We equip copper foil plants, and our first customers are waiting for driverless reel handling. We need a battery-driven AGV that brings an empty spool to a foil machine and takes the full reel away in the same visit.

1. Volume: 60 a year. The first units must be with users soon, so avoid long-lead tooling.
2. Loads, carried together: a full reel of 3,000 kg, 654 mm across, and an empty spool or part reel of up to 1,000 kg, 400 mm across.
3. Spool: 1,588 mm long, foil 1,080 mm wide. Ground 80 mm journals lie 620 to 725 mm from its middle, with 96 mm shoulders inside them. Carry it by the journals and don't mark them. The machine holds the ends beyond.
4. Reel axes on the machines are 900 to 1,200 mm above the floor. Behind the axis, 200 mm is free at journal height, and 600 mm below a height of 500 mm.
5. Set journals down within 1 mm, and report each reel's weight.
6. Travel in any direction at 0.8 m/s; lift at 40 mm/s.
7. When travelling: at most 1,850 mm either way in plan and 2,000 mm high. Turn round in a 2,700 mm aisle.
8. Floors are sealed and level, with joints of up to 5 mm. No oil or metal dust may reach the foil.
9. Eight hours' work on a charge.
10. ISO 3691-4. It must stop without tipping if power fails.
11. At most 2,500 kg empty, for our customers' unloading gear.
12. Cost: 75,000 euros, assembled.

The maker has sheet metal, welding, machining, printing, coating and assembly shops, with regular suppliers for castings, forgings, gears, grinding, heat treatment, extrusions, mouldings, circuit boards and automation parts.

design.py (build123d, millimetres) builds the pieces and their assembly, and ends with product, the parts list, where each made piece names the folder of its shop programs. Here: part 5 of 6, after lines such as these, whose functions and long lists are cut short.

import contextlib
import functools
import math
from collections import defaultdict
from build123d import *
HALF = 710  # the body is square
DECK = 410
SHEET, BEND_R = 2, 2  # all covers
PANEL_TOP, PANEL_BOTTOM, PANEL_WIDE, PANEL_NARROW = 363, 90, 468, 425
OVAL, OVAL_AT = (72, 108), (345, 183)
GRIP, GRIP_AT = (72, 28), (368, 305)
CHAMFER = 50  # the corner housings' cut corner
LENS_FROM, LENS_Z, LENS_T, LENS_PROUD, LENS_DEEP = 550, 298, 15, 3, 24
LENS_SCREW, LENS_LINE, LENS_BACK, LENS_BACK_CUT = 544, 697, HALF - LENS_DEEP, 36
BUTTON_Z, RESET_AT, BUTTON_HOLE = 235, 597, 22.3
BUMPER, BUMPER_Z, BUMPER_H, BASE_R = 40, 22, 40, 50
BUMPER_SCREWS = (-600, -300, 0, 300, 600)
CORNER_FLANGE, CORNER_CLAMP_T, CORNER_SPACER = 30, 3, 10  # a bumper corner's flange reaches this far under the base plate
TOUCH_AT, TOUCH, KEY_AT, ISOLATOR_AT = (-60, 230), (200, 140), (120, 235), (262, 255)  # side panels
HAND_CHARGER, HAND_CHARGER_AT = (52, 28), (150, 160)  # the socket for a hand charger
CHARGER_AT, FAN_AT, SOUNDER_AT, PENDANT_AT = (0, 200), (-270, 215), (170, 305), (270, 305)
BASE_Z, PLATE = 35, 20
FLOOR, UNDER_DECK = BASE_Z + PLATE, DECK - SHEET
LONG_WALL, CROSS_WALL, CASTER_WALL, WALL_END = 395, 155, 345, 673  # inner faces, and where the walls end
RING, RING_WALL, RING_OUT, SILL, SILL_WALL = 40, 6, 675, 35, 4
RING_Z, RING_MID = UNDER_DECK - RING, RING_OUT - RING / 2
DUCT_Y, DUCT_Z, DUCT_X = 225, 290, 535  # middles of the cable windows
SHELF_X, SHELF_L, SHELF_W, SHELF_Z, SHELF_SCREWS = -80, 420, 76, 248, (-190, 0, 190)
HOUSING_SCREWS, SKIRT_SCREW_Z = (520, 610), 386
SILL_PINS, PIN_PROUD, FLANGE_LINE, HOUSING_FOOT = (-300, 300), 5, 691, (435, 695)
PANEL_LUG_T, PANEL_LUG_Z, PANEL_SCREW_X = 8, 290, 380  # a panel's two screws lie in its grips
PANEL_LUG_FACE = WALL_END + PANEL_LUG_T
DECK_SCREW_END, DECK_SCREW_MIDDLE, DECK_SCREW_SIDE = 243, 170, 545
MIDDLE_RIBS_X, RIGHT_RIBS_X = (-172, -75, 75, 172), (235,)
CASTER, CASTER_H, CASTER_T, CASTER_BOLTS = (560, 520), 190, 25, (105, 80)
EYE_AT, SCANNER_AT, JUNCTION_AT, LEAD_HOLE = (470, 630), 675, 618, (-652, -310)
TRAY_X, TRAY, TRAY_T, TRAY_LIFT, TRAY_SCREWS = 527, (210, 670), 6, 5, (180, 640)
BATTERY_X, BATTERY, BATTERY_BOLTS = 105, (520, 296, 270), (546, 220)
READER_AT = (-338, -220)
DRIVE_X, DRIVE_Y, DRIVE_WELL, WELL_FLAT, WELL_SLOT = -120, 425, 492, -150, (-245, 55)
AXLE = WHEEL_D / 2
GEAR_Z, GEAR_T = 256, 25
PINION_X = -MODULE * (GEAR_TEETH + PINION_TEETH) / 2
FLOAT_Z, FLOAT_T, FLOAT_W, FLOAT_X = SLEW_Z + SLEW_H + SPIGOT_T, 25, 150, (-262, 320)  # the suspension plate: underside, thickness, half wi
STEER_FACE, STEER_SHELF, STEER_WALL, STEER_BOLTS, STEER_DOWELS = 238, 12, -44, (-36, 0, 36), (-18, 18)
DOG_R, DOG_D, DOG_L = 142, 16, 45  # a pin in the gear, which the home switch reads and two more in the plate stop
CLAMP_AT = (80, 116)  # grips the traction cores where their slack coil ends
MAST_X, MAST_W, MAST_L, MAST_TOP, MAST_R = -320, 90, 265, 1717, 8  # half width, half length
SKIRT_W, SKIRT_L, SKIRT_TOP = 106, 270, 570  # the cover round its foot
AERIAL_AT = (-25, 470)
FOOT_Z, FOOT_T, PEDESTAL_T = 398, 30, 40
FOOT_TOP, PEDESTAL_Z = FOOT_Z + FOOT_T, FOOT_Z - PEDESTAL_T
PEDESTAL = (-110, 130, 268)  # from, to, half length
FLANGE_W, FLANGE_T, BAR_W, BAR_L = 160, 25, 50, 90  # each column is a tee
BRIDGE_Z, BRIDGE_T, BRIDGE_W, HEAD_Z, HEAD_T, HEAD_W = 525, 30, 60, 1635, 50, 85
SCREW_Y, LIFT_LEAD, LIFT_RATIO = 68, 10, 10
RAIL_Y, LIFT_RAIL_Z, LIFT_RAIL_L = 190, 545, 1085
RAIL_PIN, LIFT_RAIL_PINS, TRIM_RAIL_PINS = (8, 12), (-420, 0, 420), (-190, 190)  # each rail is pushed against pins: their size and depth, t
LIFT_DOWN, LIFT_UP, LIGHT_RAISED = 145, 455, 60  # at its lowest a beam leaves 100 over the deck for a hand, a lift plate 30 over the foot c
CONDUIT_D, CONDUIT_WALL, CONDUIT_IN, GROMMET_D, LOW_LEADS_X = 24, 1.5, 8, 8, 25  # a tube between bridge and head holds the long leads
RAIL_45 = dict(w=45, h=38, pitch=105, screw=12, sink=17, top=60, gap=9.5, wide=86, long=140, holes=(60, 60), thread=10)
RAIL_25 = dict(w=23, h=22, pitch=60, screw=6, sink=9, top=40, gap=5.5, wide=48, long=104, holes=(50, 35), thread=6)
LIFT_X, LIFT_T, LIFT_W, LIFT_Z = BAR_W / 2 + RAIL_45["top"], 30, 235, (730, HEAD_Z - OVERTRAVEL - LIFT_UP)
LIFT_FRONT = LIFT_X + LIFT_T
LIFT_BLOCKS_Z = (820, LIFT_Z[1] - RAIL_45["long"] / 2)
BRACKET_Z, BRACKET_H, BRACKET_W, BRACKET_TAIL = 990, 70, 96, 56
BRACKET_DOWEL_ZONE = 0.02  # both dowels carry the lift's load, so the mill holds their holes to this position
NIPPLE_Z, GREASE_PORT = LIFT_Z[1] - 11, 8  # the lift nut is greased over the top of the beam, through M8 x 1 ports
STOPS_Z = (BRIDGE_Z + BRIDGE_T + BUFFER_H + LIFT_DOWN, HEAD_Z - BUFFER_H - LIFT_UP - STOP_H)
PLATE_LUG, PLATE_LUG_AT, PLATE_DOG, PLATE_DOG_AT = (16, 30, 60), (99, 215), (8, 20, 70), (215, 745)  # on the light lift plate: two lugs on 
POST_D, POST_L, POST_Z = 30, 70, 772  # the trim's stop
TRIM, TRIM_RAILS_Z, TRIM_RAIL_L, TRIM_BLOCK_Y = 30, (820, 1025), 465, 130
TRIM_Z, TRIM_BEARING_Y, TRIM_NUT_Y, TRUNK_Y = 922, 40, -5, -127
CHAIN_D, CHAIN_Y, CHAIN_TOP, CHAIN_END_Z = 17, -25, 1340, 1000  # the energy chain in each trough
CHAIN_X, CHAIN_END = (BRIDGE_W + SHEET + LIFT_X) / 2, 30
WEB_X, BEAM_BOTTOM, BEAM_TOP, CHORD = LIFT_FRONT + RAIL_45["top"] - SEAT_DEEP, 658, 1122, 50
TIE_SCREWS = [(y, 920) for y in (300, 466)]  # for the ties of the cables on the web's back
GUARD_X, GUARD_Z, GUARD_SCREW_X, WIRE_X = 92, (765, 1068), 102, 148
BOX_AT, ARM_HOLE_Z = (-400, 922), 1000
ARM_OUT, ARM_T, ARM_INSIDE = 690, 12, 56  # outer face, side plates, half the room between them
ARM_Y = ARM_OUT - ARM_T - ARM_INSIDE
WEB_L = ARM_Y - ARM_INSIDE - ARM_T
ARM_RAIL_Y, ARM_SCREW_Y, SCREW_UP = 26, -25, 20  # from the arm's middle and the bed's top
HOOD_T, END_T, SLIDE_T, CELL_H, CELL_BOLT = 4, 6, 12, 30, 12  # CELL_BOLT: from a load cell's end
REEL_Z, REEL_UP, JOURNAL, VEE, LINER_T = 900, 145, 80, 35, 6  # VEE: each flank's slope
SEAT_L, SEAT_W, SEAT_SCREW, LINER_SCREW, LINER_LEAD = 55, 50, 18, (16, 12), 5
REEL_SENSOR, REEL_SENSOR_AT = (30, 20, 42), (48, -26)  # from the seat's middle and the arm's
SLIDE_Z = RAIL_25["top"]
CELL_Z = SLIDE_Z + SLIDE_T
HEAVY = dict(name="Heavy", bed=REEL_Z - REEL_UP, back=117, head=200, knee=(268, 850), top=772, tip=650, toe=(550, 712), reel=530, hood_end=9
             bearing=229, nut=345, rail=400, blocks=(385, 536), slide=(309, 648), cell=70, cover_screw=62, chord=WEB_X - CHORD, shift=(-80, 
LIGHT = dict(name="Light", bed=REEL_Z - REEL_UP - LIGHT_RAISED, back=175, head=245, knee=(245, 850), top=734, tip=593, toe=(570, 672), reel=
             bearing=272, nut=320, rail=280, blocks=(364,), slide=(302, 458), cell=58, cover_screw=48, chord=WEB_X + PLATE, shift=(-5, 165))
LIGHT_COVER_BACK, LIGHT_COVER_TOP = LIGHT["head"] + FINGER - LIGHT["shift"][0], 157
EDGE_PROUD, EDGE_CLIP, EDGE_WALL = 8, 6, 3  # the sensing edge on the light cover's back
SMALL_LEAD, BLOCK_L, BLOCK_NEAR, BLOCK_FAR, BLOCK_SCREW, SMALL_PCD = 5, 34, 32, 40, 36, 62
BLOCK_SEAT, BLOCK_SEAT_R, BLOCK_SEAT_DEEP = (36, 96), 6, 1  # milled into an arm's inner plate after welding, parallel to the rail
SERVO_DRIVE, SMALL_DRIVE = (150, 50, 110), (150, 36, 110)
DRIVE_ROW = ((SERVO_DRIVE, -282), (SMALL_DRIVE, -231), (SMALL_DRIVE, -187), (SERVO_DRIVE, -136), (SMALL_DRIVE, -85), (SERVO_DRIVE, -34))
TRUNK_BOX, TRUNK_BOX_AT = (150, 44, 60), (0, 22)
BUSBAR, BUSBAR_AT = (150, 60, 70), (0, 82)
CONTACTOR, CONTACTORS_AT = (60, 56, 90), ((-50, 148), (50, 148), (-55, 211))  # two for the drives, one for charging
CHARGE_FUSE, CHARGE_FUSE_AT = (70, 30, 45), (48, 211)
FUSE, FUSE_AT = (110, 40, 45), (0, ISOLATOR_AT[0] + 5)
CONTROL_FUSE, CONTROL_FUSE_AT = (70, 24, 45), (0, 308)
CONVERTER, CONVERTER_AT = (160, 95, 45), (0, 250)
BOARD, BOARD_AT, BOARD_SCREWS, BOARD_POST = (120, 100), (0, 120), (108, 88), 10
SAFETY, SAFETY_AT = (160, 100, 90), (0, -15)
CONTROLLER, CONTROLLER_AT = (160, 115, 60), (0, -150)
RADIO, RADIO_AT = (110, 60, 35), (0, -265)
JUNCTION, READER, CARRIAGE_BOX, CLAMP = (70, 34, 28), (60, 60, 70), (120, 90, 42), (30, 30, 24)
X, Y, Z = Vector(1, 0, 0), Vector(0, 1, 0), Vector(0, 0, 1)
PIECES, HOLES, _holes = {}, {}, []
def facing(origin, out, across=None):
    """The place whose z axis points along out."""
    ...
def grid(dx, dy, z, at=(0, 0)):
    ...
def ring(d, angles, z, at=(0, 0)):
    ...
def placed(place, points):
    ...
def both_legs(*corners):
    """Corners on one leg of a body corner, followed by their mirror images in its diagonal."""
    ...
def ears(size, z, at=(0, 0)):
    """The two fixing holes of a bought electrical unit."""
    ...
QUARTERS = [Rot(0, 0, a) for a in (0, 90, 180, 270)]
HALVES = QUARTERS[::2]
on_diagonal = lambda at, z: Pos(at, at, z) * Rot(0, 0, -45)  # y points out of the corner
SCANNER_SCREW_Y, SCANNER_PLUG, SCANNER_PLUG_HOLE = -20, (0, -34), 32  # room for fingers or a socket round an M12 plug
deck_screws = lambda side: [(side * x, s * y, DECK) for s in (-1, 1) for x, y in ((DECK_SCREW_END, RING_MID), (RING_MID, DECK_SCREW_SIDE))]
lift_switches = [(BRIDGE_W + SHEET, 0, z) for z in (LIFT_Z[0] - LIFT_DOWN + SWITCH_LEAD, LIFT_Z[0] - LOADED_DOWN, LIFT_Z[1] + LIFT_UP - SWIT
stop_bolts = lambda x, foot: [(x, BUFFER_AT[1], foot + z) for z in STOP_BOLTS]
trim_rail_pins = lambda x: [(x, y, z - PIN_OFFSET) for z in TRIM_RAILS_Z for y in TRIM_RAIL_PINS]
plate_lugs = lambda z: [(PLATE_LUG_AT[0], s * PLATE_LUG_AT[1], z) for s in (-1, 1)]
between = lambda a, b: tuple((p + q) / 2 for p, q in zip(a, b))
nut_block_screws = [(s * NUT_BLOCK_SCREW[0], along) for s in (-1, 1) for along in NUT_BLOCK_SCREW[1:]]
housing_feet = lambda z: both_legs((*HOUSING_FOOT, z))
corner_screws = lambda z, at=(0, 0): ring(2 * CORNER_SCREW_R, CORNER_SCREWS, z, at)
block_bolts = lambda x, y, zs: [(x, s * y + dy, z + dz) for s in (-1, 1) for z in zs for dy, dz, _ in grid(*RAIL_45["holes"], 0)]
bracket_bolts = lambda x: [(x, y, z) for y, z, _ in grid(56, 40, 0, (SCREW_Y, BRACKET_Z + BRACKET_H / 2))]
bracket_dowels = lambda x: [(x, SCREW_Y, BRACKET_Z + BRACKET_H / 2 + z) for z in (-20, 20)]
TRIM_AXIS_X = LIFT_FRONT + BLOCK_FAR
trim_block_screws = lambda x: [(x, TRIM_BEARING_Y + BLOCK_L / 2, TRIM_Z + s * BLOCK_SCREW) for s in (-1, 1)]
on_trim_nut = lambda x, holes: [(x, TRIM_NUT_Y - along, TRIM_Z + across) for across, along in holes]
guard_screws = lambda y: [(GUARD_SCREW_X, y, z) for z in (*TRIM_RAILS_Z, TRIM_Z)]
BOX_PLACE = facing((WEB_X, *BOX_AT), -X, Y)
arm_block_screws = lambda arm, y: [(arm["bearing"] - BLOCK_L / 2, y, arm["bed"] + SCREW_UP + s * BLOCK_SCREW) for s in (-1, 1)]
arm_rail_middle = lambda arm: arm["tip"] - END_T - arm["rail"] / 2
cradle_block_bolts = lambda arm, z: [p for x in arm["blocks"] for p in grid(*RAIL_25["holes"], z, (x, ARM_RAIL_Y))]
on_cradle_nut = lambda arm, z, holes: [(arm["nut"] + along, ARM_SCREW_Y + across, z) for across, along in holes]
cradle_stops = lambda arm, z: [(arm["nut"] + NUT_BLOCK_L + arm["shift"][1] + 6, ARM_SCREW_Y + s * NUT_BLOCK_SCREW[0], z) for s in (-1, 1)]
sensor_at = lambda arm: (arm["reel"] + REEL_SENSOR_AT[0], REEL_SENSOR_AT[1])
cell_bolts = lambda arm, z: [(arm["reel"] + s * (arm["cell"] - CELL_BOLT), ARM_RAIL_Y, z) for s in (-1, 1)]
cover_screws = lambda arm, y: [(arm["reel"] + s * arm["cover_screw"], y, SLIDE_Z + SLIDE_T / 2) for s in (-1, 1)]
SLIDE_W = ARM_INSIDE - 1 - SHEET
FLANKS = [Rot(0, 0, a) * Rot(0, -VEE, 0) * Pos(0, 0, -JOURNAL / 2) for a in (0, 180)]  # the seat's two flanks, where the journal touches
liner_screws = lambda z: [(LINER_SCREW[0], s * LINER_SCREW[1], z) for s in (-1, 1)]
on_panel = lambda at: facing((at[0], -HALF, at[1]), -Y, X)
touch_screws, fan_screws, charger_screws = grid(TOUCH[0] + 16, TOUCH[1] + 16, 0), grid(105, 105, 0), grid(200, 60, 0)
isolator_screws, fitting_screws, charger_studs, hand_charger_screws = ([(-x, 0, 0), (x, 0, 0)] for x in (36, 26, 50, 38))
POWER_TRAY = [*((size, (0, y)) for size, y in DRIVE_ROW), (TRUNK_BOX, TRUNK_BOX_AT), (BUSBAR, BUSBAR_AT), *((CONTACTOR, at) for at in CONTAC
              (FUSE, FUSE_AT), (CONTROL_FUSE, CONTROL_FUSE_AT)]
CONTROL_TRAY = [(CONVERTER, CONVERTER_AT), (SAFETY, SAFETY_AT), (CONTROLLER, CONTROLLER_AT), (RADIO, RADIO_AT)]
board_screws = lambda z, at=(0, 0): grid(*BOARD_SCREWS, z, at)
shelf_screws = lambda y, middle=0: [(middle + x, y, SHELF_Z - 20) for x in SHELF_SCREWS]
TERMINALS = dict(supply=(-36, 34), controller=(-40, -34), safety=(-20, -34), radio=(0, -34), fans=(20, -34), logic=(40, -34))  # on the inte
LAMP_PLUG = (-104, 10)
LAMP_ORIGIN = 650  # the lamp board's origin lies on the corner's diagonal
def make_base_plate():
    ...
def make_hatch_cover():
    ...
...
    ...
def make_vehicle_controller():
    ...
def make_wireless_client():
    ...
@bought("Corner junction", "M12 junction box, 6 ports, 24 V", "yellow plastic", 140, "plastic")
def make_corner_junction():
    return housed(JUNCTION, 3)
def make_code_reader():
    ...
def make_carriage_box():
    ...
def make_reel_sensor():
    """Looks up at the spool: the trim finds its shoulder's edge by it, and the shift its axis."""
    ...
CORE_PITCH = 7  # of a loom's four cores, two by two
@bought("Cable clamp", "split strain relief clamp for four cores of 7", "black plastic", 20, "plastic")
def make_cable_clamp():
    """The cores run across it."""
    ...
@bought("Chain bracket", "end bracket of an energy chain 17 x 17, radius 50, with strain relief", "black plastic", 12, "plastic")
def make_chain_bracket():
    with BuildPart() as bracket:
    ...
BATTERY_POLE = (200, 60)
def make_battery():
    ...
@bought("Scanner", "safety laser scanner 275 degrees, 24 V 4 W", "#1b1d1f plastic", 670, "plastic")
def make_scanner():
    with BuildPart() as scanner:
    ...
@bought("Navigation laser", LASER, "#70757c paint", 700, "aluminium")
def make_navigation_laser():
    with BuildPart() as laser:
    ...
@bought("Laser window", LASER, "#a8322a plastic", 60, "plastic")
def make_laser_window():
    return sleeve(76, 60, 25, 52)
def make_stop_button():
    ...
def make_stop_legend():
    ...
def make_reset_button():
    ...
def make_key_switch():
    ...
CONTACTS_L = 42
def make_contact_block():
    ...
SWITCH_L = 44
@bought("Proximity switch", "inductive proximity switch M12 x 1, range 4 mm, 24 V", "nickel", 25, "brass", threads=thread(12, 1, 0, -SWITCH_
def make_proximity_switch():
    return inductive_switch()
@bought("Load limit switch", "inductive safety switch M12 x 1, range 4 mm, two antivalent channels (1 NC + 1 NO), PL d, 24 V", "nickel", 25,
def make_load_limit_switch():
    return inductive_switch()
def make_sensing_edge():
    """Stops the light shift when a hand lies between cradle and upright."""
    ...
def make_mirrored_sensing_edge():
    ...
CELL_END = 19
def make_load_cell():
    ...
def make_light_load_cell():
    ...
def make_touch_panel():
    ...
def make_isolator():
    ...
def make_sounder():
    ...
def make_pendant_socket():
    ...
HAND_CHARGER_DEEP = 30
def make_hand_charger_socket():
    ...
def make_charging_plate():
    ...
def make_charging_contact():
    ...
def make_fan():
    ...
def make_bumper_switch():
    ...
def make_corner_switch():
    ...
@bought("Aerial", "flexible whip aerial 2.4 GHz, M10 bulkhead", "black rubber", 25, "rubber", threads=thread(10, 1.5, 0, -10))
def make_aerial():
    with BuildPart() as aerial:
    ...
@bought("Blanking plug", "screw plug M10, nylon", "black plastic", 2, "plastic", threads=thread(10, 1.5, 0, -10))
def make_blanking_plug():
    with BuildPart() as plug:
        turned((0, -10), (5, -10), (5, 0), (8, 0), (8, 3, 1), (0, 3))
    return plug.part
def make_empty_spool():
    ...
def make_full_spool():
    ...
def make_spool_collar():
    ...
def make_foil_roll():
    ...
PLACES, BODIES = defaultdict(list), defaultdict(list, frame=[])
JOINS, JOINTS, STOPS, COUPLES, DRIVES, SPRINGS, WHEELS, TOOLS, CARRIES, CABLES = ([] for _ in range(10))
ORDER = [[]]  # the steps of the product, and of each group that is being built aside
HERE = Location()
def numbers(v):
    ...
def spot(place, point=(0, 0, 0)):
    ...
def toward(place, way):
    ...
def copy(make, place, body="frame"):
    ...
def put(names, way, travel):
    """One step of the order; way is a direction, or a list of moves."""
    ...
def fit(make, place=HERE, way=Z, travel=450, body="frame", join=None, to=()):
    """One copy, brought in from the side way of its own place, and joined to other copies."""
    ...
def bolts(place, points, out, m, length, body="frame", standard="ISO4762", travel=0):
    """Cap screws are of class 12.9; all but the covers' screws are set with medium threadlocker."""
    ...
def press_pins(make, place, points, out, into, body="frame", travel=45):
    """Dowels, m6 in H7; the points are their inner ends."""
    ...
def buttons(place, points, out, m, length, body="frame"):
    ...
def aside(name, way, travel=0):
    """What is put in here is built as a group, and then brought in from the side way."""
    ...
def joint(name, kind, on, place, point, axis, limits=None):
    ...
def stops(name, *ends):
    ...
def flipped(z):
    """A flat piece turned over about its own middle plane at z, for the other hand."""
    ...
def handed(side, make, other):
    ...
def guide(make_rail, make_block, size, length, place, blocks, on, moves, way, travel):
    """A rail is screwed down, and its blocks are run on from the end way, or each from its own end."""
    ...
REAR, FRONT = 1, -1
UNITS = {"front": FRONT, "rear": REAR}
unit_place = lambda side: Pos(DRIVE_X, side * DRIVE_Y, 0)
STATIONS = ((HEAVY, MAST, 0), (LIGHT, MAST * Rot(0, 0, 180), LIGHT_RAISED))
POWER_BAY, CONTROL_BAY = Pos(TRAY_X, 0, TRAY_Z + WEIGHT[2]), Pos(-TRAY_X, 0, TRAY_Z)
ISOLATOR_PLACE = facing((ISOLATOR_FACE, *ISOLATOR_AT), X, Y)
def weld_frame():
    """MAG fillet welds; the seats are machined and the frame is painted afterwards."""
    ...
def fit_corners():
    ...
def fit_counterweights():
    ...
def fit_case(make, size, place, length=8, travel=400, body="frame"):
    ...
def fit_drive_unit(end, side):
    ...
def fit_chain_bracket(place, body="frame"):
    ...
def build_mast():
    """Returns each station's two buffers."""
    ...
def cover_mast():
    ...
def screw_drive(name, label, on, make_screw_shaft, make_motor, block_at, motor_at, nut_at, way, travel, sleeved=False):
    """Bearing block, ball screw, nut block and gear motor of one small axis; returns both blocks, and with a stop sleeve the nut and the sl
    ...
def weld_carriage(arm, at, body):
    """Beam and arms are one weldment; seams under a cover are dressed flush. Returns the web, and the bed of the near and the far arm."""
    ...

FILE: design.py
def fit_cradle(arm, at, side, name, trim, bed_plate):
    """A station's two cradles are one gantry axis: their motors run in step."""
    heavy = arm is HEAVY
    bed, hand = at * Pos(0, side * ARM_Y, arm["bed"]), lambda points: [(x, side * y, z) for x, y, z in points]
    middle = arm_rail_middle(arm)
    outer_stops = press_pins(make_cradle_stop, bed, hand(cradle_stops(arm, -PLATE)), Z, bed_plate, trim)
    guide(make_heavy_arm_rail if heavy else make_light_arm_rail, make_cradle_block, RAIL_25, arm["rail"], bed * Pos(middle, side * ARM_RAIL_Y, 0) * HALVES[side < 0],
          [side * (x - middle) for x in arm["blocks"][::-1]], trim, name, X * -side, 500)
    axis = lambda x, across: bed * facing((x, side * ARM_SCREW_Y, SCREW_UP), X, across)
    way_out = [toward(at, Y * side * (BLOCK_SEAT_DEEP + 0.3)), toward(at, X * -360)]
    housing, holder, landing = screw_drive(name, f"{name} {'left' if side > 0 else 'right'}", trim, make_shift_screw, make_shift_motor,
                                           axis(arm["bearing"], Z * -side), axis(arm["bearing"], Z), axis(arm["nut"], Y), way_out, 0, not heavy)
    press_pins(make_locating_pin, at, [between(*arm_block_screws(arm, side * (WEB_L + ARM_T - BLOCK_SEAT_DEEP + 10)))], Y * -side, housing, trim)
    bolts(at, arm_block_screws(arm, side * WEB_L), Y * -side, 6, 25, trim)
    slide = fit(make_heavy_slide if heavy else make_light_slide, bed * (HERE if side > 0 else flipped(SLIDE_Z + SLIDE_T / 2)), Z * side, 420, name)
    bolts(bed, hand(cradle_block_bolts(arm, CELL_Z)), Z, 6, 20, name)
    bolts(bed, hand(on_cradle_nut(arm, CELL_Z, nut_block_screws)), Z, 6, 25, name)
    fit_case(make_reel_sensor, REEL_SENSOR, bed * Pos(*hand([(*sensor_at(arm), CELL_Z)])[0]), 10, 60, name)
    fit(make_load_cell if heavy else make_light_load_cell, bed * Pos(arm["reel"], side * ARM_RAIL_Y, CELL_Z), Z, 60, name)
    bolts(bed, hand(cell_bolts(arm, CELL_Z + CELL_END)), Z, 10, 30, name)
    reel = bed * Pos(arm["reel"], side * ARM_RAIL_Y, REEL_UP)
    seat = fit(make_reel_seat, reel, Z, 60, name)
    bolts(reel, [(s * SEAT_SCREW, 0, SEAT_BOTTOM + SEAT_GRIP) for s in (-1, 1)], Z, 6, 20, name)
    liners = []
    for flank in FLANKS:
        liners.append(fit(make_seat_liner, reel * flank, Z, 40, name))
        bolts(reel * flank, liner_screws(0), Z, 5, 16, name, "ISO10642")
    cover = fit(make_heavy_cradle_cover if heavy else handed(side, make_light_cradle_cover, make_mirrored_light_cradle_cover), bed, Z, 150, name)
    if not heavy:
        fit(handed(side, make_sensing_edge, make_mirrored_sensing_edge), bed, -X, 12, name, "glue", [cover])
    for s in (-1, 1):
        buttons(bed, cover_screws(arm, s * (SLIDE_W + SHEET)), Y * s, 4, 8, name)
    back = at * Pos(arm["back"], side * ARM_Y, 0)
    fit(make_upright_cover, back, -X, 40, trim)
    buttons(back, back_screws(-SHEET), -X, 5, 10, trim)
    if side > 0:
        joint(name, "slide", trim, bed, (arm["reel"], side * ARM_RAIL_Y, SLIDE_Z), toward(at, X), arm["shift"])
        stops(name, (arm["shift"][0], *((slide, housing) if heavy else landing)), (arm["shift"][1], holder, outer_stops[0]))
    TOOLS.append({"on": seat, "at": spot(reel), "payload_kg": 1500 if heavy else 500})  # half a reel on each seat
    return liners


def fit_station(arm, mast, up, low, high):
    kind, at = arm["name"].lower(), mast * Pos(0, 0, up)
    lift, trim = f"{kind} lift", f"{kind} trim"
    axis = lambda y, across: at * facing((TRIM_AXIS_X, y, TRIM_Z), -Y, across)
    with aside(f"{kind} lift plate", toward(at, X), 160):
        plate = fit(make_lift_plate, at, body=lift)
        blocks = [fit(make_stop_block, at * Pos(0, 0, foot), -X, 20, lift) for foot in STOPS_Z]
        bolts(at, [p for foot in STOPS_Z for p in stop_bolts(BAR_W / 2, foot)], -X, 12, 80, lift)
        press_pins(make_locating_pin, at, [*trim_rail_pins(LIFT_FRONT - RAIL_PIN[1]), between(*trim_block_screws(LIFT_FRONT - RAIL_PIN[1]))], X, plate, lift)
        if arm is LIGHT:
            put([copy(make_plate_lug, at * Pos(*p), lift) for p in plate_lugs(LIFT_Z[1])], Z, 20)
            bolts(at, plate_lugs(LIFT_Z[1] + PLATE_LUG[2]), Z, 8, 70, lift)
            fit(make_plate_dog, at, X, 20, lift)
            bolts(at, [(LIFT_FRONT + PLATE_DOG[0], *PLATE_DOG_AT)], X, 5, 16, lift)
        fit(make_grease_nipple, at * facing((LIFT_FRONT, SCREW_Y, NIPPLE_Z), X), Z, 20, lift)
        fit(make_grease_fitting, at * facing((LIFT_X, SCREW_Y, NIPPLE_Z), -X), Z, 20, lift)
        post = fit(make_stop_post, at * facing((LIFT_FRONT, 0, POST_Z), X), Z, 20, lift)
        bolts(at, [(LIFT_FRONT + POST_GRIP, 0, POST_Z)], X, 12, 45, lift)
        fit_chain_bracket(at * facing((LIFT_X, TRUNK_Y, CHAIN_END_Z), -X, Z), lift)
        screw_drive(trim, trim, lift, make_trim_screw, make_trim_motor, axis(TRIM_BEARING_Y, Z), axis(TRIM_BEARING_Y, Z), axis(TRIM_NUT_Y, -Z), toward(at, X), 80)
        bolts(at, trim_block_screws(LIFT_X), -X, 6, 40, lift)
    bolts(at, block_bolts(LIFT_FRONT - 11, RAIL_Y, LIFT_BLOCKS_Z), X, 10, 30, lift)
    bolts(at, bracket_bolts(LIFT_FRONT - 13), X, 12, 35, lift)
    for z in TRIM_RAILS_Z:
        guide(make_trim_rail, make_guide_block, RAIL_45, TRIM_RAIL_L, at * facing((LIFT_FRONT, 0, z), X, Y), (-TRIM_BLOCK_Y, TRIM_BLOCK_Y), lift, trim, None, 200)
    with aside(f"{kind} carriage", toward(at, X), 200):
        web, beds = weld_carriage(arm, at, trim)
        buttons(at, [(WEB_X, *p) for p in TIE_SCREWS], -X, 6, 10, trim)
        fit_case(make_carriage_box, CARRIAGE_BOX, at * BOX_PLACE, 12, 70, trim)
        liners = [fit_cradle(arm, at, side, f"{kind} shift", trim, bed) for side, bed in zip((-1, 1), beds)]
    bolts(at, block_bolts(WEB_X + PLATE, TRIM_BLOCK_Y, TRIM_RAILS_Z), X, 10, 35, trim)
    bolts(at, on_trim_nut(WEB_X + PLATE, nut_block_screws), X, 6, 30, trim)
    for side in (-1, 1):
        fit(make_trim_guard, at * Pos(0, side * (LIFT_W + SHEET / 2) - SHEET / 2, 0), Y * side, 30, lift)
        buttons(at, guard_screws(side * (LIFT_W + SHEET)), Y * side, 5, 10, lift)
    joint(lift, "slide", "frame", at, (LIFT_X, 0, sum(LIFT_Z) / 2), Z, (-LIFT_DOWN - up, LIFT_UP - up))
    stops(lift, (-LIFT_DOWN - up, blocks[0], low), (LIFT_UP - up, blocks[1], high))
    joint(trim, "slide", lift, at, (WEB_X, 0, TRIM_Z), toward(at, -Y), (-TRIM, TRIM))
    stops(trim, (-TRIM, web, post), (TRIM, web, post))
    CARRIES.append({"on": liners[0] + liners[1], "newtons": 29400 if arm is HEAVY else 9800})


def fit_electrics():
    for make, bay in ((make_power_tray, POWER_BAY), (make_control_tray, CONTROL_BAY)):
        put([copy(make_tray_spacer, bay * Pos(*p)) for p in grid(*TRAY_SCREWS, -TRAY_T - TRAY_LIFT)], Z, 360)
        put([copy(make, bay)], [Z * 40, X * math.copysign(320, bay.position.X)], 0)
        bolts(bay, grid(*TRAY_SCREWS, 0), Z, 6, 25)
    makes = [make_servo_drive if size is SERVO_DRIVE else make_small_servo_drive for size, _ in DRIVE_ROW]
    makes += [make_trunk_junction, make_distribution_block, *[make_contactor] * len(CONTACTORS_AT), make_charge_fuse, make_main_fuse, make_control_fuse]
    for make, (size, at) in zip(makes, POWER_TRAY):
        fit_case(make, size, POWER_BAY * Pos(*at))
    for make, (size, at) in zip((make_converter, make_safety_controller, make_vehicle_controller, make_wireless_client), CONTROL_TRAY):
        fit_case(make, size, CONTROL_BAY * Pos(*at))
    put([copy(make_board_post, CONTROL_BAY * Pos(*p)) for p in board_screws(0, BOARD_AT)], Z, 20)
    fit(make_interface_board, CONTROL_BAY * Pos(*BOARD_AT, BOARD_POST), Z, 350)
    bolts(CONTROL_BAY, board_screws(BOARD_POST + 1.6, BOARD_AT), Z, 3, 6)
    put([copy(make_code_reader, reader := Pos(*READER_AT, FLOOR))], [Z * 30, X * 220, Z * 340], 0)
    bolts(reader, ears(READER, 2), Z, 5, 10, travel=[Z * 90, X * 220, Z * 280])
    fit(make_isolator, ISOLATOR_PLACE, Z, 50)
    buttons(ISOLATOR_PLACE * Pos(0, 0, 4), isolator_screws, Z, 4, 8)
    for turn in HALVES:
        at = Pos(SHELF_X, 0, 0) * turn
        put([copy(make_cable_shelf, at)], [toward(at, Y * 110), Z * 230], 0)
        buttons(at, shelf_screws(CROSS_WALL + PLATE + SHEET), Y, 5, 10)
    fit(make_battery, Pos(BATTERY_X, 0, FLOOR), Z, 380)
    bolts(HERE, grid(*BATTERY_BOLTS, FLOOR + 5, (BATTERY_X, 0)), Z, 8, 20)


def fit_button(make, place, legend=False):
    if legend:
        fit(make_stop_legend, place, Z, 20)
    fit(make, place * Pos(0, 0, legend), Z, 30)
    fit(make_contact_block, place * Pos(0, 0, -SHEET), -Z, 30)


def fit_on_panel(make, place, screws, sheet, travel):
    """A device with a flange 6 thick, screwed to nuts that are clinched into the panel."""
    for x, y, _ in screws:
        fit(make_panel_nut, place * facing((x, y, -SHEET), -Z), Z, 10, join="press", to=[sheet])
    fit(make, place, Z, travel)
    buttons(place * Pos(0, 0, 6), screws, Z, 4, 10)


STOP_PLACE = facing((HALF - CHAMFER / 2, HALF - CHAMFER / 2, BUTTON_Z), (X + Y).normalized(), Z)
RESET_PLACE = facing((HALF, RESET_AT, BUTTON_Z), X)
LAMP_PLACE = Pos(LAMP_ORIGIN, LAMP_ORIGIN, LENS_Z - 1.6)


def weld_deck_ribs(sheet, places):
    """TIG stitch welds."""
    for x in places:
        for side in (FRONT, REAR):
            fit(make_deck_rib, Pos(x, side * DECK_RIB_Y, UNDER_DECK) * QUARTERS[1], -Z, 60, join="weld", to=[sheet])


def cover_body():
    for k, turn in enumerate(QUARTERS):
        out = (X + Y).normalized()
        with aside(f"corner {k + 1}", toward(turn, out), 160):
            housing = fit(make_corner_housing, turn)
            cheek = fit(make_corner_cheek, turn, Y - X, 30, join="weld", to=[housing])  # TIG butt welds, ground flush
            fit(make_lamp_lens, turn, -out, 60, join="glue", to=[housing, cheek])  # polyurethane adhesive on its ears
            fit(make_lamp_board, turn * LAMP_PLACE, -Z, 30)
            bolts(turn, both_legs((LENS_SCREW, LENS_LINE, LENS_Z - 1.6)), -Z, 3, 8)
            fit_button(make_stop_button, turn * STOP_PLACE, True)
            fit_button(make_reset_button, turn * RESET_PLACE)
        buttons(turn, [(a, RING_OUT + SHEET, SKIRT_SCREW_Z) for a in HOUSING_SCREWS], Y, 5, 10)
        buttons(turn, [(RING_OUT + SHEET, a, SKIRT_SCREW_Z) for a in HOUSING_SCREWS], X, 5, 10)
        buttons(turn, housing_feet(FLOOR + SHEET), Z, 5, 10)
    rubbers = []
    for turn in QUARTERS:
        at = turn * Pos(0, HALF, 0)
        fit(make_bumper_rail, at, Y, 30)
        bolts(at, [(x, 8, BUMPER_MID) for x in BUMPER_SCREWS], Y, 5, 20, standard="ISO10642")
        rubbers.append(fit(make_bumper_rubber, at, X, BUMPER_L + 60))
        fit(make_bumper_switch, at, X, BUMPER_L + 60, join="glue", to=rubbers[-1:])  # drawn into its pocket, and sealed in
    for k, turn in enumerate(QUARTERS):
        at = turn * Pos(HALF - BASE_R, HALF - BASE_R, 0)
        with aside(f"bumper corner {k + 1}", toward(turn, (X + Y).normalized()), 80):
            corner = fit(make_bumper_corner, at)
            fit(make_corner_switch, at, -Z, 40, join="glue", to=[corner])
            put([copy(make_corner_spacer, at * Pos(*p)) for p in corner_screws(0)], -Z, 20)
        fit(make_corner_clamp, at, -Z, 15)
        buttons(at, corner_screws(RIB_Z - CORNER_CLAMP_T), -Z, 5, 16)
        JOINS.extend([corner, rubber, "glue"] for rubber in (rubbers[k], rubbers[k - 1]))  # these joints only seal
    for make, turn, ribs in zip((make_right_deck_cover, make_left_deck_cover), HALVES, (RIGHT_RIBS_X, ())):
        with aside(make.piece.lower(), [Z * 50, toward(turn, X * 520)]):
            sheet = fit(make, turn)
            for side in (-1, 1):  # TIG butt welds, ground flush
                fit(make_deck_corner, turn * Pos(DECK_FLAT, side * DECK_FLAT, DECK) * Rot(0, 0, min(side, 0) * 90), Z, 60, join="weld", to=[sheet])
            weld_deck_ribs(sheet, ribs)
        buttons(turn, deck_screws(1), Z, 6, 10)
    with aside("middle deck cover", Z, 60):
        weld_deck_ribs(fit(make_middle_deck_cover), MIDDLE_RIBS_X)
    buttons(HERE, grid(2 * DECK_SCREW_MIDDLE, 2 * RING_MID, DECK), Z, 6, 10)


PANEL_TILT = 10


def fit_panels():
    """Each comes off alone, with the deck in place: two screws out, tilt it outward, lift it off its pins."""
    for k, (turn, make) in enumerate(zip(QUARTERS, (make_end_panel, make_control_panel, make_end_panel, make_charging_panel))):
        with aside(f"panel {k + 1}", [Z * (PIN_PROUD + 1), toward(turn, -Y * 120)]):
            sheet, on = fit(make, turn), lambda at: turn * on_panel(at)
            for side in (-1, 1):
                grip = fit(make_panel_grip, on((side * GRIP_AT[0], GRIP_AT[1])) * HALVES[side < 0], Z, 40, join="snap", to=[sheet])
                fit(make_grip_bush, on((side * PANEL_SCREW_X, GRIP_AT[1])) * Pos(0, 0, -GRIP_DEEP), Z, 40, join="press", to=[grip])
                if make is make_end_panel:
                    fit(make_oval_cover, on((side * OVAL_AT[0], OVAL_AT[1])), Z, 40, join="snap", to=[sheet])
            if make is not make_end_panel:
                fit(make_fan, on(FAN_AT) * Pos(0, 0, -SHEET), -Z, 40)
                buttons(on(FAN_AT), fan_screws, Z, 4, 10)
            if make is make_control_panel:
                fit_on_panel(make_touch_panel, on(TOUCH_AT), touch_screws, sheet, 50)
                fit_button(make_key_switch, on(KEY_AT))
                fit_on_panel(make_hand_charger_socket, on(HAND_CHARGER_AT), hand_charger_screws, sheet, 50)
            if make is make_charging_panel:
                for device, at, screws in ((make_sounder, SOUNDER_AT, fitting_screws), (make_pendant_socket, PENDANT_AT, fitting_screws), (make_charging_plate, CHARGER_AT, charger_screws)):
                    fit_on_panel(device, on(at), screws, sheet, 40)
                for stud in charger_studs:  # one nut holds the contact; the lug is clamped on that nut, metal to metal
                    back = on(CHARGER_AT) * facing(stud, -Z, Y)
                    fit(make_charging_contact, on(CHARGER_AT) * Pos(*stud), Z, 40)
                    for part, z in ((make_contact_nut, 0), (make_cable_lug, 6), (make_contact_washer, 9), (make_contact_nut, 12)):
                        fit(part, back * Pos(0, 0, z), Z, 30)
        ORDER[-1][-1]["turn"] = {"at": spot(turn, (0, FOLD + 2 - HALF, PANEL_BOTTOM)), "axis": numbers(toward(turn, X)), "angle": PANEL_TILT}
        buttons(turn, [(s * PANEL_SCREW_X, -PANEL_LUG_FACE - GRIP_FLOOR - GRIP_BUSH[2], GRIP_AT[1]) for s in (-1, 1)], -Y, 6, 12)


def load_reels():
    for (arm, at, up), make in zip(STATIONS, (make_full_spool, make_empty_spool)):
        body, place = f"{arm['name'].lower()} shift", facing(spot(at, (arm["reel"], 0, REEL_Z)), Y)
        reel = [copy(make, place, body), copy(make_spool_collar, place, body), copy(make_spool_collar, place * Rot(180, 0, 0), body)]
        put(reel + ([copy(make_foil_roll, place, body)] if arm is HEAVY else []), [Z * 90, toward(at, X * 600)], 0)


# ================================================================ wiring
RED, DARK, MOTOR_LEAD, SIGNAL = "red rubber", "black rubber", "#e87a1c rubber", "grey rubber"


def lead(d, finish, *route, place=HERE, radius=0):
    """A cable through the corners of route, each rounded (by its fourth number, if it has one). A body's name in route carries the points that follow it."""
    body, corners, through = "frame", [], []
    for item in route:
        if isinstance(item, str):
            body = item
        else:
            corners.append((body, (place * Pos(*item[:3])).position, item[3] if len(item) > 3 else radius or 3.4 * d))
    ways = [(b - a).normalized() for (_, a, _), (_, b, _) in zip(corners, corners[1:])]
    for (body, point, bend), before, after in zip(corners, ways[:1] + ways, ways + ways[-1:]):
        back = bend * math.tan(math.radians(before.get_angle(after)) / 2)
        ends = [(point - before * back, before), (point + after * back, after)] if back > 0.1 else [(point, after)]
        through += [[body, numbers(p), numbers(way)] for p, way in ends if not through or (p - Vector(*through[-1][1])).length > 1]
    CABLES.append({"d": d, "finish": finish, "through": through})


def loom(*route, place=HERE, across=Y, radius=30):
    """A 2 kW motor's three 10 mm2 cores and its brake and encoder lead, tied two by two; across is square to its first stretch."""
    spots = [Vector(*item[:3]) for item in route if not isinstance(item, str)]
    ways = [(b - a).normalized() for a, b in zip(spots, spots[1:])]
    for finish, (u, v, _) in zip((MOTOR_LEAD,) * 3 + (SIGNAL,), grid(CORE_PITCH, CORE_PITCH, 0)):
        offset, corners = across * u + ways[0].cross(across) * v, []
        for point, before, after in zip(spots, ways[:1] + ways, ways + ways[-1:]):
            mitre, inward = (before + after).normalized(), after - before * after.dot(before)
            on_mitre = offset - before * (offset.dot(mitre) / before.dot(mitre))
            corners.append((*(point + on_mitre), radius - (offset.dot(inward.normalized()) if inward.length > 1e-6 else 0)))
            offset = on_mitre - after * on_mitre.dot(after)
        core = iter(corners)
        lead(CORE_PITCH, finish, *(item if isinstance(item, str) else next(core) for item in route), place=place)


def above(point, z):
    return (point[0], point[1], z)


def hop(d, finish, start, end, z, place=HERE):
    """Up from one socket, across at z, and down into the other."""
    lead(d, finish, start, above(start, z), above(end, z), end, place=place)


def socket(bay, size, at, plugs, k, y=0):
    return tuple(spot(bay, (at[0] + size[0] * (k + 0.5 - plugs / 2) / plugs, at[1] + y, size[2])))

def lane(x, side, column, row):
    """Two bundles run across the vehicle between battery and drive units, through the windows of the long walls."""
    return (x, side * (DUCT_Y - 29 + 17 * column), DUCT_Z - 32 + 16 * row)


def from_socket(plug, *which):
    """From a socket on a tray into a lane."""
    mouth = lane(math.copysign(LONG_WALL + PLATE + 12, plug[0]), *which)
    return [plug, above(plug, mouth[2]), mouth]


def local(place, points):
    return placed(place.inverse(), points)


servo = lambda n, k, y=0: socket(POWER_BAY, DRIVE_ROW[n][0], (0, DRIVE_ROW[n][1]), 5, k, y)  # sockets: motor, supply, bus and safe torque off, encoder out, logic supply
trunk_box = lambda k, y=0: socket(POWER_BAY, TRUNK_BOX, TRUNK_BOX_AT, 6, k, y)  # sockets: heavy trunk, light trunk, supply, bus, safety signals, logic supply
converter = lambda k: socket(CONTROL_BAY, CONVERTER, CONVERTER_AT, 3, k)  # sockets: 24 V out, 48 V in, remote on/off
busbar = lambda k, y=0: socket(POWER_BAY, BUSBAR, BUSBAR_AT, 6, k, y)
contactor = lambda n, k, y=0: socket(POWER_BAY, CONTACTOR, CONTACTORS_AT[n], 2, k, y)
safety = lambda k, y=0: socket(CONTROL_BAY, SAFETY, SAFETY_AT, 10, k, y)
controller = lambda k, y=0: socket(CONTROL_BAY, CONTROLLER, CONTROLLER_AT, 4, k, y)
radio = lambda k, y=0: socket(CONTROL_BAY, RADIO, RADIO_AT, 2, k, y)
terminal = lambda name, x=0: tuple(spot(CONTROL_BAY * Pos(*BOARD_AT, BOARD_POST + 1.6), (TERMINALS[name][0] + x, TERMINALS[name][1], 10)))
behind = lambda turn, at, depth, up=0: tuple(spot(turn * on_panel(at), (0, up, -depth)))
DRIVES_AT = {FRONT: (0, 1), REAR: (5, 4)}  # traction and steering, in the row of servo drives
OVER = UNDER_DECK - 22  # the height at which cables cross the battery


def across(d, finish, start, end, *which):
    """From one tray to the other, along a lane."""
    lead(d, finish, *from_socket(start, *which), *from_socket(end, *which)[::-1])


def wire_power():
    pole = lambda y, x=0: (BATTERY_X + BATTERY_POLE[0] + x, y, FLOOR + BATTERY[2] + 14)
    fuse = lambda k, y=0: socket(POWER_BAY, FUSE, FUSE_AT, 2, k, y)
    control_fuse, charge_fuse = (lambda k: socket(POWER_BAY, CONTROL_FUSE, CONTROL_FUSE_AT, 3, k)), (lambda k, y=0: socket(POWER_BAY, CHARGE_FUSE, CHARGE_FUSE_AT, 2, k, y))
    live, switched = (tuple(spot(ISOLATOR_PLACE, (5, up, -30))) for up in (15, -10))
    plus, minus, high = pole(BATTERY_POLE[1]), pole(-BATTERY_POLE[1]), UNDER_DECK - 20
    lead(14, RED, plus, above(plus, high), (440, plus[1], high), (590, live[1], high), (590, *live[1:]), live)
    lead(14, RED, switched, above(fuse(1), switched[2]), fuse(1))
    hop(14, RED, fuse(0), contactor(1, 1), 290)
    hop(14, RED, contactor(1, 0), contactor(0, 0), 315)
    hop(14, RED, contactor(0, 1), busbar(5, -4), 290)
    hop(14, DARK, minus, busbar(0), high)
    for n, (size, _) in enumerate(DRIVE_ROW):  # 10 mm2 to the large drives, 6 mm2 to the small ones
        d = 7 if size is SERVO_DRIVE else 6
        for k, finish in enumerate((DARK, RED)):
            (x, y, z), (x1, y1, z1) = busbar(2 + n % 2, 8 * (n // 2 - 1)), servo(n, 1)
            hop(d, finish, (x + 8 * k - 4, y, z), (x1 + 8 * k - 4, y1, z1), 378 - 9 * n)
    for k, finish in enumerate((DARK, RED)):
        hop(6, finish, busbar(4, 8 * k - 4), trunk_box(2, 8 * k - 4), 244 + 8 * k)
    for n in range(len(DRIVE_ROW) - 1):
        hop(5, SIGNAL, servo(n, 2, 4), servo(n + 1, 2, -4), 278)
        hop(5, RED, servo(n, 4, 4), servo(n + 1, 4, -4), 278)
    hop(5, SIGNAL, servo(5, 2, 4), trunk_box(3), 278)
    hop(5, RED, servo(5, 4, 4), trunk_box(5), 278)
    across(5, RED, terminal("logic"), servo(0, 4, -4), FRONT, 2, 1)
    for k, (finish, end) in enumerate(((RED, contactor(2, 1)), (DARK, busbar(1)))):
        lug = behind(QUARTERS[3], (CHARGER_AT[0] + charger_studs[k][0], CHARGER_AT[1]), 28, LUG_BARREL)
        lead(9, finish, lug, (-640, *lug[1:]), (-640, lug[1], DUCT_Z - 8), (-560, 150, DUCT_Z), lane(-440, REAR, 1 - k, 2), *from_socket(end, REAR, 1 - k, 2)[::-1])
    hop(9, RED, contactor(2, 0), charge_fuse(1, 5), 272)
    for side, finish, end in ((1, RED, charge_fuse(1, -5)), (-1, DARK, busbar(1, 9))):
        pin = behind(QUARTERS[1], (HAND_CHARGER_AT[0] + side * HAND_CHARGER[0] / 4, HAND_CHARGER_AT[1]), HAND_CHARGER_DEEP)
        lead(9, finish, pin, (648, *pin[1:]), (648, pin[1], 340), above(end, 340), end)
    hop(9, RED, charge_fuse(0), fuse(0, 8), 228)
    hop(5, RED, fuse(0, -8), control_fuse(1), 240)
    hop(5, DARK, busbar(0, 10), control_fuse(2), 330)
    across(7, RED, control_fuse(0), converter(1), REAR, 1, 0)
    hop(6, RED, converter(0), terminal("supply"), 150)
    for name, plug, z in (("controller", controller(0), 185), ("safety", safety(0), 195), ("radio", radio(0), 205)):
        hop(5, SIGNAL, terminal(name), plug, z)
    for n, column in enumerate((2, 3, 1)):  # each contactor's coil and mirror contact
        across(6, SIGNAL, safety(9 - n, 6), contactor(n, 0, 8), REAR, column, 1)
    across(7, SIGNAL, controller(3, -6), servo(0, 2, -4), FRONT, 1, 2)
    across(5, SIGNAL, safety(9, -6), servo(0, 2, -10), FRONT, 0, 2)
    across(5, SIGNAL, safety(6, 6), trunk_box(4), REAR, 2, 0)
    for side, drives in DRIVES_AT.items():
        for k, n in enumerate(drives):
            across(6, SIGNAL, safety(7 + k, -6 if side == FRONT else 0), servo(n, 3), side, 1 + k, 3)
    lead(5, SIGNAL, pole(0, 10), above(pole(0, 10), 368), (440, 0, 368), above(trunk_box(3, 8), 368), trunk_box(3, 8))
    hop(6, SIGNAL, controller(0, -8), radio(1, -6), 160)
    hop(6, SIGNAL, controller(1, 6), safety(1, -6), 185)


def wire_panels():
    """Each lead ends in a plug at its device."""
    for turn, x in ((QUARTERS[1], -2.5), (QUARTERS[3], 2.5)):
        fan = behind(turn, FAN_AT, SHEET + 12, 60)
        way = from_socket(terminal("fans", x), FRONT, 2, 2) + [lane(440, FRONT, 2, 2)] if fan[0] > 0 else [terminal("fans", x), above(terminal("fans", x), DUCT_Z)]
        lead(4, DARK, *way, above(fan, DUCT_Z), fan)
    key_block = lambda x: behind(QUARTERS[1], (KEY_AT[0] + x, KEY_AT[1]), SHEET + CONTACTS_L)
    for end, plug, which in ((behind(QUARTERS[1], TOUCH_AT, 30), controller(3, 6), (FRONT, 0, 4)), (key_block(4), safety(5, 6), (REAR, 1, 4)), (key_block(-4), converter(2), (REAR, 0, 4))):
        mouth = lane(440, *which)
        lead(6, SIGNAL, *from_socket(plug, *which), mouth, (638, end[1], mouth[2]), (638, *end[1:]), end)
    for d, at, depth, plug in ((4, SOUNDER_AT, 24, controller(0, 8)), (7, PENDANT_AT, 24, safety(0, -7)), (4, CHARGER_AT, 14, safety(0, 7))):
        end = behind(QUARTERS[3], at, depth)
        lead(d, SIGNAL, end, (-655, *end[1:]), above(plug, end[2]), plug)
    reader = (*READER_AT, FLOOR + READER[2])
    lead(6, SIGNAL, *from_socket(controller(2, -6), FRONT, 1, 0), above(reader, DUCT_Z - 32), reader)


def wire_corners():
    for k, turn in enumerate(QUARTERS):
        box = on_diagonal(JUNCTION_AT, CASTER_H + CASTER_T)
        port = lambda n, y=0: socket(box, JUNCTION, (0, 0), 3, n, y)
        hop(6, SIGNAL, port(1, 5), spot(on_diagonal(SCANNER_AT, CASTER_H), (*SCANNER_PLUG, 0)), 266, turn)
        hop(4, "yellow rubber", port(0, 6), spot(STOP_PLACE, (10, 0, -19)), 274, turn)
        hop(4, SIGNAL, port(2, 6), (HALF - 18, RESET_AT, BUTTON_Z + 10), 266, turn)
        hop(4, SIGNAL, port(0, -6), spot(LAMP_PLACE, (*LAMP_PLUG, 1.6)), 325, turn)
        start = tuple(spot(turn, port(1, -6)))
        side, right = math.copysign(1, start[1]), start[0] > 0
        gate = [(math.copysign(DUCT_X - 20 * right, start[0]), side * (CASTER_WALL + y), DUCT_Z + 32) for y in (70, -30)]
        plug = safety(3 + right, 6 * side)
        way = [lane(440, side, 2, 4), *from_socket(plug, side, 2, 4)[::-1]] if right else [above(plug, gate[0][2]), plug]
        lead(8, "yellow rubber", start, above(start, gate[0][2]), *gate, *way)
    strip, end, z = HALF + STRIP_X + STRIP_T / 2, STRIP_L / 2, STRIP_Z
    on_corner = lambda a: ring(2 * (strip - HALF + BASE_R), [a], z, (HALF - BASE_R,) * 2)[0]
    for turn in QUARTERS:
        for link in ([(strip, end, z), on_corner(STRIP_END)], [(end, strip, z), on_corner(90 - STRIP_END)])[turn is QUARTERS[2]:]:
            lead(3, DARK, *link, place=turn)
    low = BUMPER_Z + 2
    for k, start in enumerate(((-strip, 3 - end), spot(QUARTERS[2], on_corner(STRIP_END + 2))[:2])):  # both ends of the chain come home
        x, hole, plug = 4 + 4 * k - HALF, (LEAD_HOLE[0] + 4 * k - 2, LEAD_HOLE[1]), safety(2, 8 * k - 4)
        lead(3, DARK, above(start, z - STRIP_W / 2), above(start, low), (x, start[1], low), (x, hole[1] - 60, low), above(hole, low), above(hole, 215), above(plug, 215), plug)


def wire_drive_unit(end, side):
    floats, steers, at = f"{end} suspension", f"{end} steering", unit_place(side)
    traction, steering = DRIVES_AT[side]
    way = lambda plug, x, row, column=3: local(at, from_socket(plug, side, column, row) + [lane(DRIVE_X + x, side, column, row)])
    over, inward, box = FLOAT_TOP + CLAMP[2] / 2, -side, (WHEEL_MID + 58, 0, AXLE + WHEEL_MOTOR[0] / 2 + 12)
    coil = [(x, y * side, z) for k in range(9) for x, y, z in ring(2 * (122 - 5 * k), [247.5 - 45 * k], over)]  # a turn and a quarter of slack, which winds and unwinds as the wheel steers
    clamp = lambda x: (CLAMP_AT[0] + x, inward * CLAMP_AT[1], over)
    loom(*way(servo(traction, 0), 440, 4), (360, inward * 160, over), floats, clamp(110), clamp(-32), *coil[:5], steers, *coil[5:], (-88, inward * 56, over), (-88, 0, over),
         (LOOM_Z - over, 0, over), (LOOM_Z - box[2], *box[1:]), box, place=at)
    plug, riser = (PINION_X, inward * (STEER_GEARING["size"] / 2 + 22), STEER_FACE - STEER_GEARING["gearbox"] - 50), inward * (FLOAT_W + 12)
    *run, last = way(servo(steering, 0), PINION_X + 90, 3, 2)
    lead(13, MOTOR_LEAD, *run, last, (PINION_X, riser, last[2]), floats, (PINION_X, riser, plug[2]), plug, place=at)
    switch, high = (*DOG_AT, GEAR_Z + DOG_L + 2 + SWITCH_L), over + 24
    lead(4, DARK, *way(servo(steering, 0, 9), 300, 2), (DOG_R + 70, inward * (FLOAT_W + 20), high), floats, (DOG_R + 40, inward * 60, high), above(switch, high), switch, place=at)


def wire_mast():
    gate = MAST_X + 85  # where the mast's cables pass the cross walls
    for side, n in ((REAR, 3), (FRONT, 2)):
        plug, start = (MAST_X + LIFT_GEARING["size"] / 2 + 22, side * SCREW_Y, FOOT_Z - LIFT_GEARING["gearbox"] - 50), servo(n, 0)
        y, x = side * 90, MAST_X + PEDESTAL[1] + 18
        route = [start, above(start, OVER), (start[0], y, OVER), (x + 130, y, OVER), (x + 70, plug[1], OVER), (x, plug[1], OVER), (x, *plug[1:]), plug]
        if side == REAR:
            loom(*route)
        else:
            lead(13, MOTOR_LEAD, *route)

    def from_foot(plug, x, y, z):
        """From the controller up through the mast's foot, to below the middle of the bridge."""
        turn = lane(gate - 8 + abs(x), FRONT, 1, 4)
        return [*from_socket(plug, FRONT, 1, 4), turn, (turn[0], -CROSS_WALL + 15, 305 + z), (turn[0], -60, 335 + z), (MAST_X + 49, y, 335 + z), (MAST_X + 49, y, 470 + z), (MAST_X + x, y, 500)]

    lead(7, SIGNAL, *from_foot(controller(2, 6), 0, 6, 0), (MAST_X, 6, HEAD_Z - 40), (MAST_X, 0, HEAD_Z - 10), (MAST_X, 0, MAST_TOP))
    for k, (arm, at, up) in enumerate(STATIONS):
        routes = ((controller(1, -4 * k - 2), LOW_LEADS_X, -2), (safety(6, -4 * k - 2), LOW_LEADS_X, 2), (controller(1, -4 * k - 4), 1.8, 0))
        for (_, _, z), (plug, x, y) in zip(lift_switches, routes):  # the upper switch's lead rises in the conduit
            (x, y, _), switch = spot(at, (x, y, 0)), tuple(spot(at, (LIFT_X - 2 - SWITCH_L, 0, z)))
            lead(3.5, DARK, *from_foot(plug, x - MAST_X, y, 8 - 16 * k), (x, y, z, 10.5), switch)
    root, x = (MAST_X - SKIRT_W + 10, *AERIAL_AT), MAST_X - 50
    lead(3, DARK, *from_foot(radio(1, 6), 10, 0, -12)[:6], (gate - 20, 0, 348), (x, 0, 348), (x, -10, FOOT_TOP + 10), (x, *AERIAL_AT), root)


def wire_station(arm, mast, up):
    """A trunk runs through the energy chain that stands in the trough, and ends at the carriage's box; this feeds the three small drives and reads the load cells."""
    heavy, kind, at = arm is HEAVY, arm["name"].lower(), mast * Pos(0, 0, up)
    lift, trim, side = f"{kind} lift", f"{kind} trim", REAR if heavy else FRONT
    turn = lane(MAST_X + 100, side, 0, 3)
    inside = [(turn[0], 60, turn[2]), (MAST_X + 68, 0, turn[2] + 12)] if heavy else [(turn[0], 0, turn[2] + 10), (MAST_X - 62, 0, turn[2] + 10)]
    foot = local(at, [*from_socket(trunk_box(0 if heavy else 1), side, 0, 3), turn, *inside, above(inside[-1], FOOT_TOP + 20)])
    x, top, radius = CHAIN_X, CHAIN_TOP - up / 2, (CHAIN_Y - TRUNK_Y) / 2
    loop = [(x, CHAIN_Y, top, radius), lift, (x, TRUNK_Y, top, radius)]
    shift, bed = f"{kind} shift", arm["bed"]
    port = lambda n, y=0: socket(BOX_PLACE, CARRIAGE_BOX, (0, 0), 3, n, y)
    out = lambda point, by: (point[0] - by, *point[1:])
    lead(CHAIN_D, "black plastic", (x, CHAIN_Y, BRIDGE_TOP - up), *loop, (x, TRUNK_Y, CHAIN_END_Z + CHAIN_END / 2), place=at)  # the bought chain of links, drawn as a sleeve
    fixed, low, box = -LIFT_W - 42, TRIM_Z - 160, (WIRE_X, BOX_AT[0], BOX_AT[1] - CARRIAGE_BOX[1] / 2)
    bend = (fixed - box[1]) / 2  # the trunk crosses the trim in a hanging U, the trim motor's lead in an upturned one, clear of the mast's cover
    lead(11, DARK, *foot, (x, CHAIN_Y, BRIDGE_Z - 15 - up), *loop, (x, TRUNK_Y, TRIM_Z), (WIRE_X, TRUNK_Y - 15, TRIM_Z), (WIRE_X, fixed, TRIM_Z),
         (WIRE_X, fixed, low, bend), trim, (WIRE_X, box[1], low, bend), box, place=at)
    z, high, motor, box = TRIM_Z + 52, TRIM_Z + 135, (WIRE_X, 190, TRIM_Z + SMALL_SIZE / 2 - 1), (WIRE_X, fixed - 110, BOX_AT[1] + CARRIAGE_BOX[1] / 2)
    lead(6, DARK, trim, box, (*box[:2], high, 55), lift, (WIRE_X, fixed, high, 55), (WIRE_X, fixed, z), above(motor, z), motor, place=at)
    x, z, beside, over = LIFT_NUT["flange"] / 2 + ELBOW[0], BRACKET_Z - LIFT_NUT["t"] / 2, SCREW_Y + BRACKET_W / 2 + 12, BRACKET_Z + BRACKET_H + 15
    lead(4, "white plastic", lift, (x, SCREW_Y + ELBOW[1], z), (x, beside, z), (x, beside, over), (x, SCREW_Y, over), (x, SCREW_Y, NIPPLE_Z), (LIFT_X - FITTING_L, SCREW_Y, NIPPLE_Z),
         place=at, radius=12)  # the grease line, round the nut bracket
    for s in (-1, 1):
        for d, k in ((7, -1), (4.5, 1), (3.5, 2), *[(3, 0)] * (not heavy)):  # shift motor, load cell, reel sensor, sensing edge
            start, riser, z = port(s > 0, 5 * k - 2), s * (WEB_L - 45 + 5 * k), ARM_HOLE_Z + 5 * k - 1
            along = [out(start, 35 + 5 * k)] + ([(98 + 5 * k, start[1], 730 + 5 * k), (WIRE_X, -LIFT_W - 60, 730 + 5 * k), (WIRE_X, riser, 730 + 5 * k)] if s > 0 else [(98 + 5 * k, riser, start[2])])
            y, x = s * (ARM_Y + (ARM_SCREW_Y if k < 0 else ARM_RAIL_Y + 12 - 8 * (k or 3))), arm["bearing"] - BLOCK_L - SMALL_SIZE / 2
            way = [trim, start, *along, (WIRE_X, riser, z), (WIRE_X, y, z)] + ([] if heavy else [(x, y, z)])
            if k < 0:
                lead(d, DARK, *way, (x, y, bed + SCREW_UP + SMALL_LONG - SMALL_SIZE / 2), place=at)
            elif k == 0:  # the last stretch of this and of the next two is a coiled lead, drawn straight
                edge = (LIGHT_COVER_BACK - EDGE_PROUD / 2, s * (ARM_Y + SLIDE_W - EDGE_WALL), bed + CELL_Z + CELL_H)
                lead(d, DARK, *way, (x, y, edge[2]), shift, (edge[0], y, edge[2]), edge, place=at)
            elif k > 1:
                sensor = (sensor_at(arm)[0] - REEL_SENSOR[0] / 2, s * (ARM_Y + REEL_SENSOR_AT[1]), bed + CELL_Z + REEL_SENSOR[2] - 5)
                jog = arm["reel"] - SEAT_L - 4
                lead(d, DARK, *way, (x, y, sensor[2]), shift, (jog - 22, y, sensor[2]), (jog - 4, *sensor[1:]), sensor, place=at)
            else:
                cell = (arm["reel"] - arm["cell"], y, bed + CELL_Z + 14)
                lead(d, DARK, *way, (x, y, cell[2]), shift, (arm["slide"][0] - 5, *cell[1:]), cell, place=at)


def lay_cables():
    wire_power()
    wire_panels()
    wire_corners()
    for end, side in UNITS.items():
        wire_drive_unit(end, side)
    wire_mast()
    for station in STATIONS:
        wire_station(*station)


def copies(shape, name):
    return [place * shape for place in PLACES[name]]


def every(make):
    return copies(make(), make.piece)

def with_threads(name, facts):
    """A bought piece lists its tapped holes."""
    tapped = [{"male": False, "d": h["d"], "pitch": h["pitch"], "from": numbers(h["at"]), "to": numbers(h["at"] - h["out"] * h["depth"])} for h in HOLES.get(name, []) if h["kind"] == "tap"]
    return {**facts, "threads": facts.get("threads", []) + tapped} if tapped and "bought" in facts else facts


def bracket_seat(into):
    """The tolerances of the face on which nut bracket and lift plate meet, and of its dowel holes; into is the way from that face into the piece."""
    holes = bracket_dowels(LIFT_X + 5 * into)
    return {"general": "ISO 2768-mK", "datums": [numbers(between(*bracket_dowels(LIFT_X))), numbers(holes[0])],
            "features": [{"at": numbers(p), "size": "H7", "position": BRACKET_DOWEL_ZONE} for p in holes]}


def assemble():
    weld_frame()
    fit_counterweights()
    fit_electrics()
    for end, side in UNITS.items():
        fit_drive_unit(end, side)
    fit_corners()
    ends = build_mast()
    cover_body()
    fit_panels()
    cover_mast()
    for arm, at, up in STATIONS:
        fit_station(arm, at, up, *ends[arm["name"].lower() + " lift"])
    load_reels()
    lay_cables()


if __name__ == "__main__":
    assemble()
    assembly = Compound(children=[
        *every(make_base_plate),  # Base plate
        *every(make_hatch_cover),  # Hatch cover
        *every(make_counterweight),  # Counterweight
        *every(make_side_weight),  # Side weight
        *every(make_long_wall),  # Long wall
        *every(make_rocker_wall),  # Rocker wall
        *every(make_pivot_lug),  # Pivot lug
        *every(make_mirrored_pivot_lug),  # Mirrored pivot lug
        *every(make_panel_lug),  # Panel lug
        *every(make_isolator_bracket),  # Isolator bracket
        *every(make_cross_wall),  # Cross wall
        *every(make_cable_shelf),  # Cable shelf
        *every(make_caster_wall),  # Caster wall
        *every(make_caster_plate),  # Caster plate
        *every(make_mirrored_caster_plate),  # Mirrored caster plate
        *every(make_caster_shim),  # Caster shim
        *every(make_corner_plate),  # Corner plate
        *every(make_mirrored_corner_plate),  # Mirrored corner plate
        *every(make_scanner_shroud),  # Scanner shroud
        *every(make_pedestal),  # Pedestal
        *every(make_ring_tube),  # Ring tube
        *every(make_sill_tube),  # Sill tube
        *every(make_power_tray),  # Power tray
        *every(make_control_tray),  # Control tray
        *every(make_interface_board),  # Interface board
        *every(make_right_deck_cover),  # Right deck cover
        *every(make_left_deck_cover),  # Left deck cover
        *every(make_middle_deck_cover),  # Middle deck cover
        *every(make_deck_rib),  # Deck rib
        *every(make_deck_corner),  # Deck corner
        *every(make_end_panel),  # End panel
        *every(make_control_panel),  # Control panel
        *every(make_charging_panel),  # Charging panel
        *every(make_oval_cover),  # Oval cover
        *every(make_panel_grip),  # Panel grip
        *every(make_corner_housing),  # Corner housing
        *every(make_corner_cheek),  # Corner cheek
        *every(make_lamp_lens),  # Lamp lens
        *every(make_lamp_board),  # Lamp board
        *every(make_bumper_rail),  # Bumper rail
        *every(make_bumper_rubber),  # Bumper rubber
        *every(make_bumper_corner),  # Bumper corner
        *every(make_corner_clamp),  # Corner clamp
        *every(make_suspension_plate),  # Suspension plate
        *every(make_rocker_cheek),  # Rocker cheek
        *every(make_caster_seat),  # Caster seat
        *every(make_mirrored_caster_seat),  # Mirrored caster seat
        *every(make_pivot_hub),  # Pivot hub
        *every(make_pivot_pin),  # Pivot pin
        *every(make_thrust_washer),  # Thrust washer
        *every(make_slewing_spigot),  # Slewing spigot
        *every(make_steering_gear),  # Steering gear
        *every(make_steering_pinion),  # Steering pinion
        *every(make_steering_bracket),  # Steering bracket
        *every(make_wheel_plate),  # Wheel plate
        *every(make_cable_guide),  # Cable guide
        *every(make_spring_cup),  # Spring cup
        *every(make_guide_shaft),  # Guide shaft
        *every(make_spring_cap),  # Spring cap
        *every(make_suspension_spring),  # Suspension spring
        *every(make_mast_foot),  # Mast foot
        *every(make_column_flange),  # Column flange
        *every(make_rail_bar),  # Rail bar
        *every(make_mast_bridge),  # Mast bridge
        *every(make_mast_head),  # Mast head
        *every(make_mast_cover),  # Mast cover
        *every(make_foot_cover),  # Foot cover
        *every(make_mast_cap),  # Mast cap
        *every(make_cable_trough),  # Cable trough
        *every(make_conduit),  # Conduit
        *every(make_spiral_cup),  # Spiral cup
        *every(make_spiral_collar),  # Spiral collar
        *every(make_lift_plate),  # Lift plate
        *every(make_plate_lug),  # Plate lug
        *every(make_plate_dog),  # Plate dog
        *every(make_trim_guard),  # Trim guard
        *every(make_nut_bracket),  # Nut bracket
        *every(make_stop_block),  # Stop block
        *every(make_stop_post),  # Stop post
        *every(make_beam_web),  # Beam web
        *every(make_beam_chord),  # Beam chord
        *every(make_heavy_outer_plate),  # Heavy outer plate
        *every(make_heavy_inner_plate),  # Heavy inner plate
        *every(make_mirrored_heavy_inner_plate),  # Mirrored heavy inner plate
        *every(make_light_outer_plate),  # Light outer plate
        *every(make_light_inner_plate),  # Light inner plate
        *every(make_mirrored_light_inner_plate),  # Mirrored light inner plate
        *every(make_heavy_hood),  # Heavy hood
        *every(make_light_hood),  # Light hood
        *every(make_heavy_bed),  # Heavy bed
        *every(make_mirrored_heavy_bed),  # Mirrored heavy bed
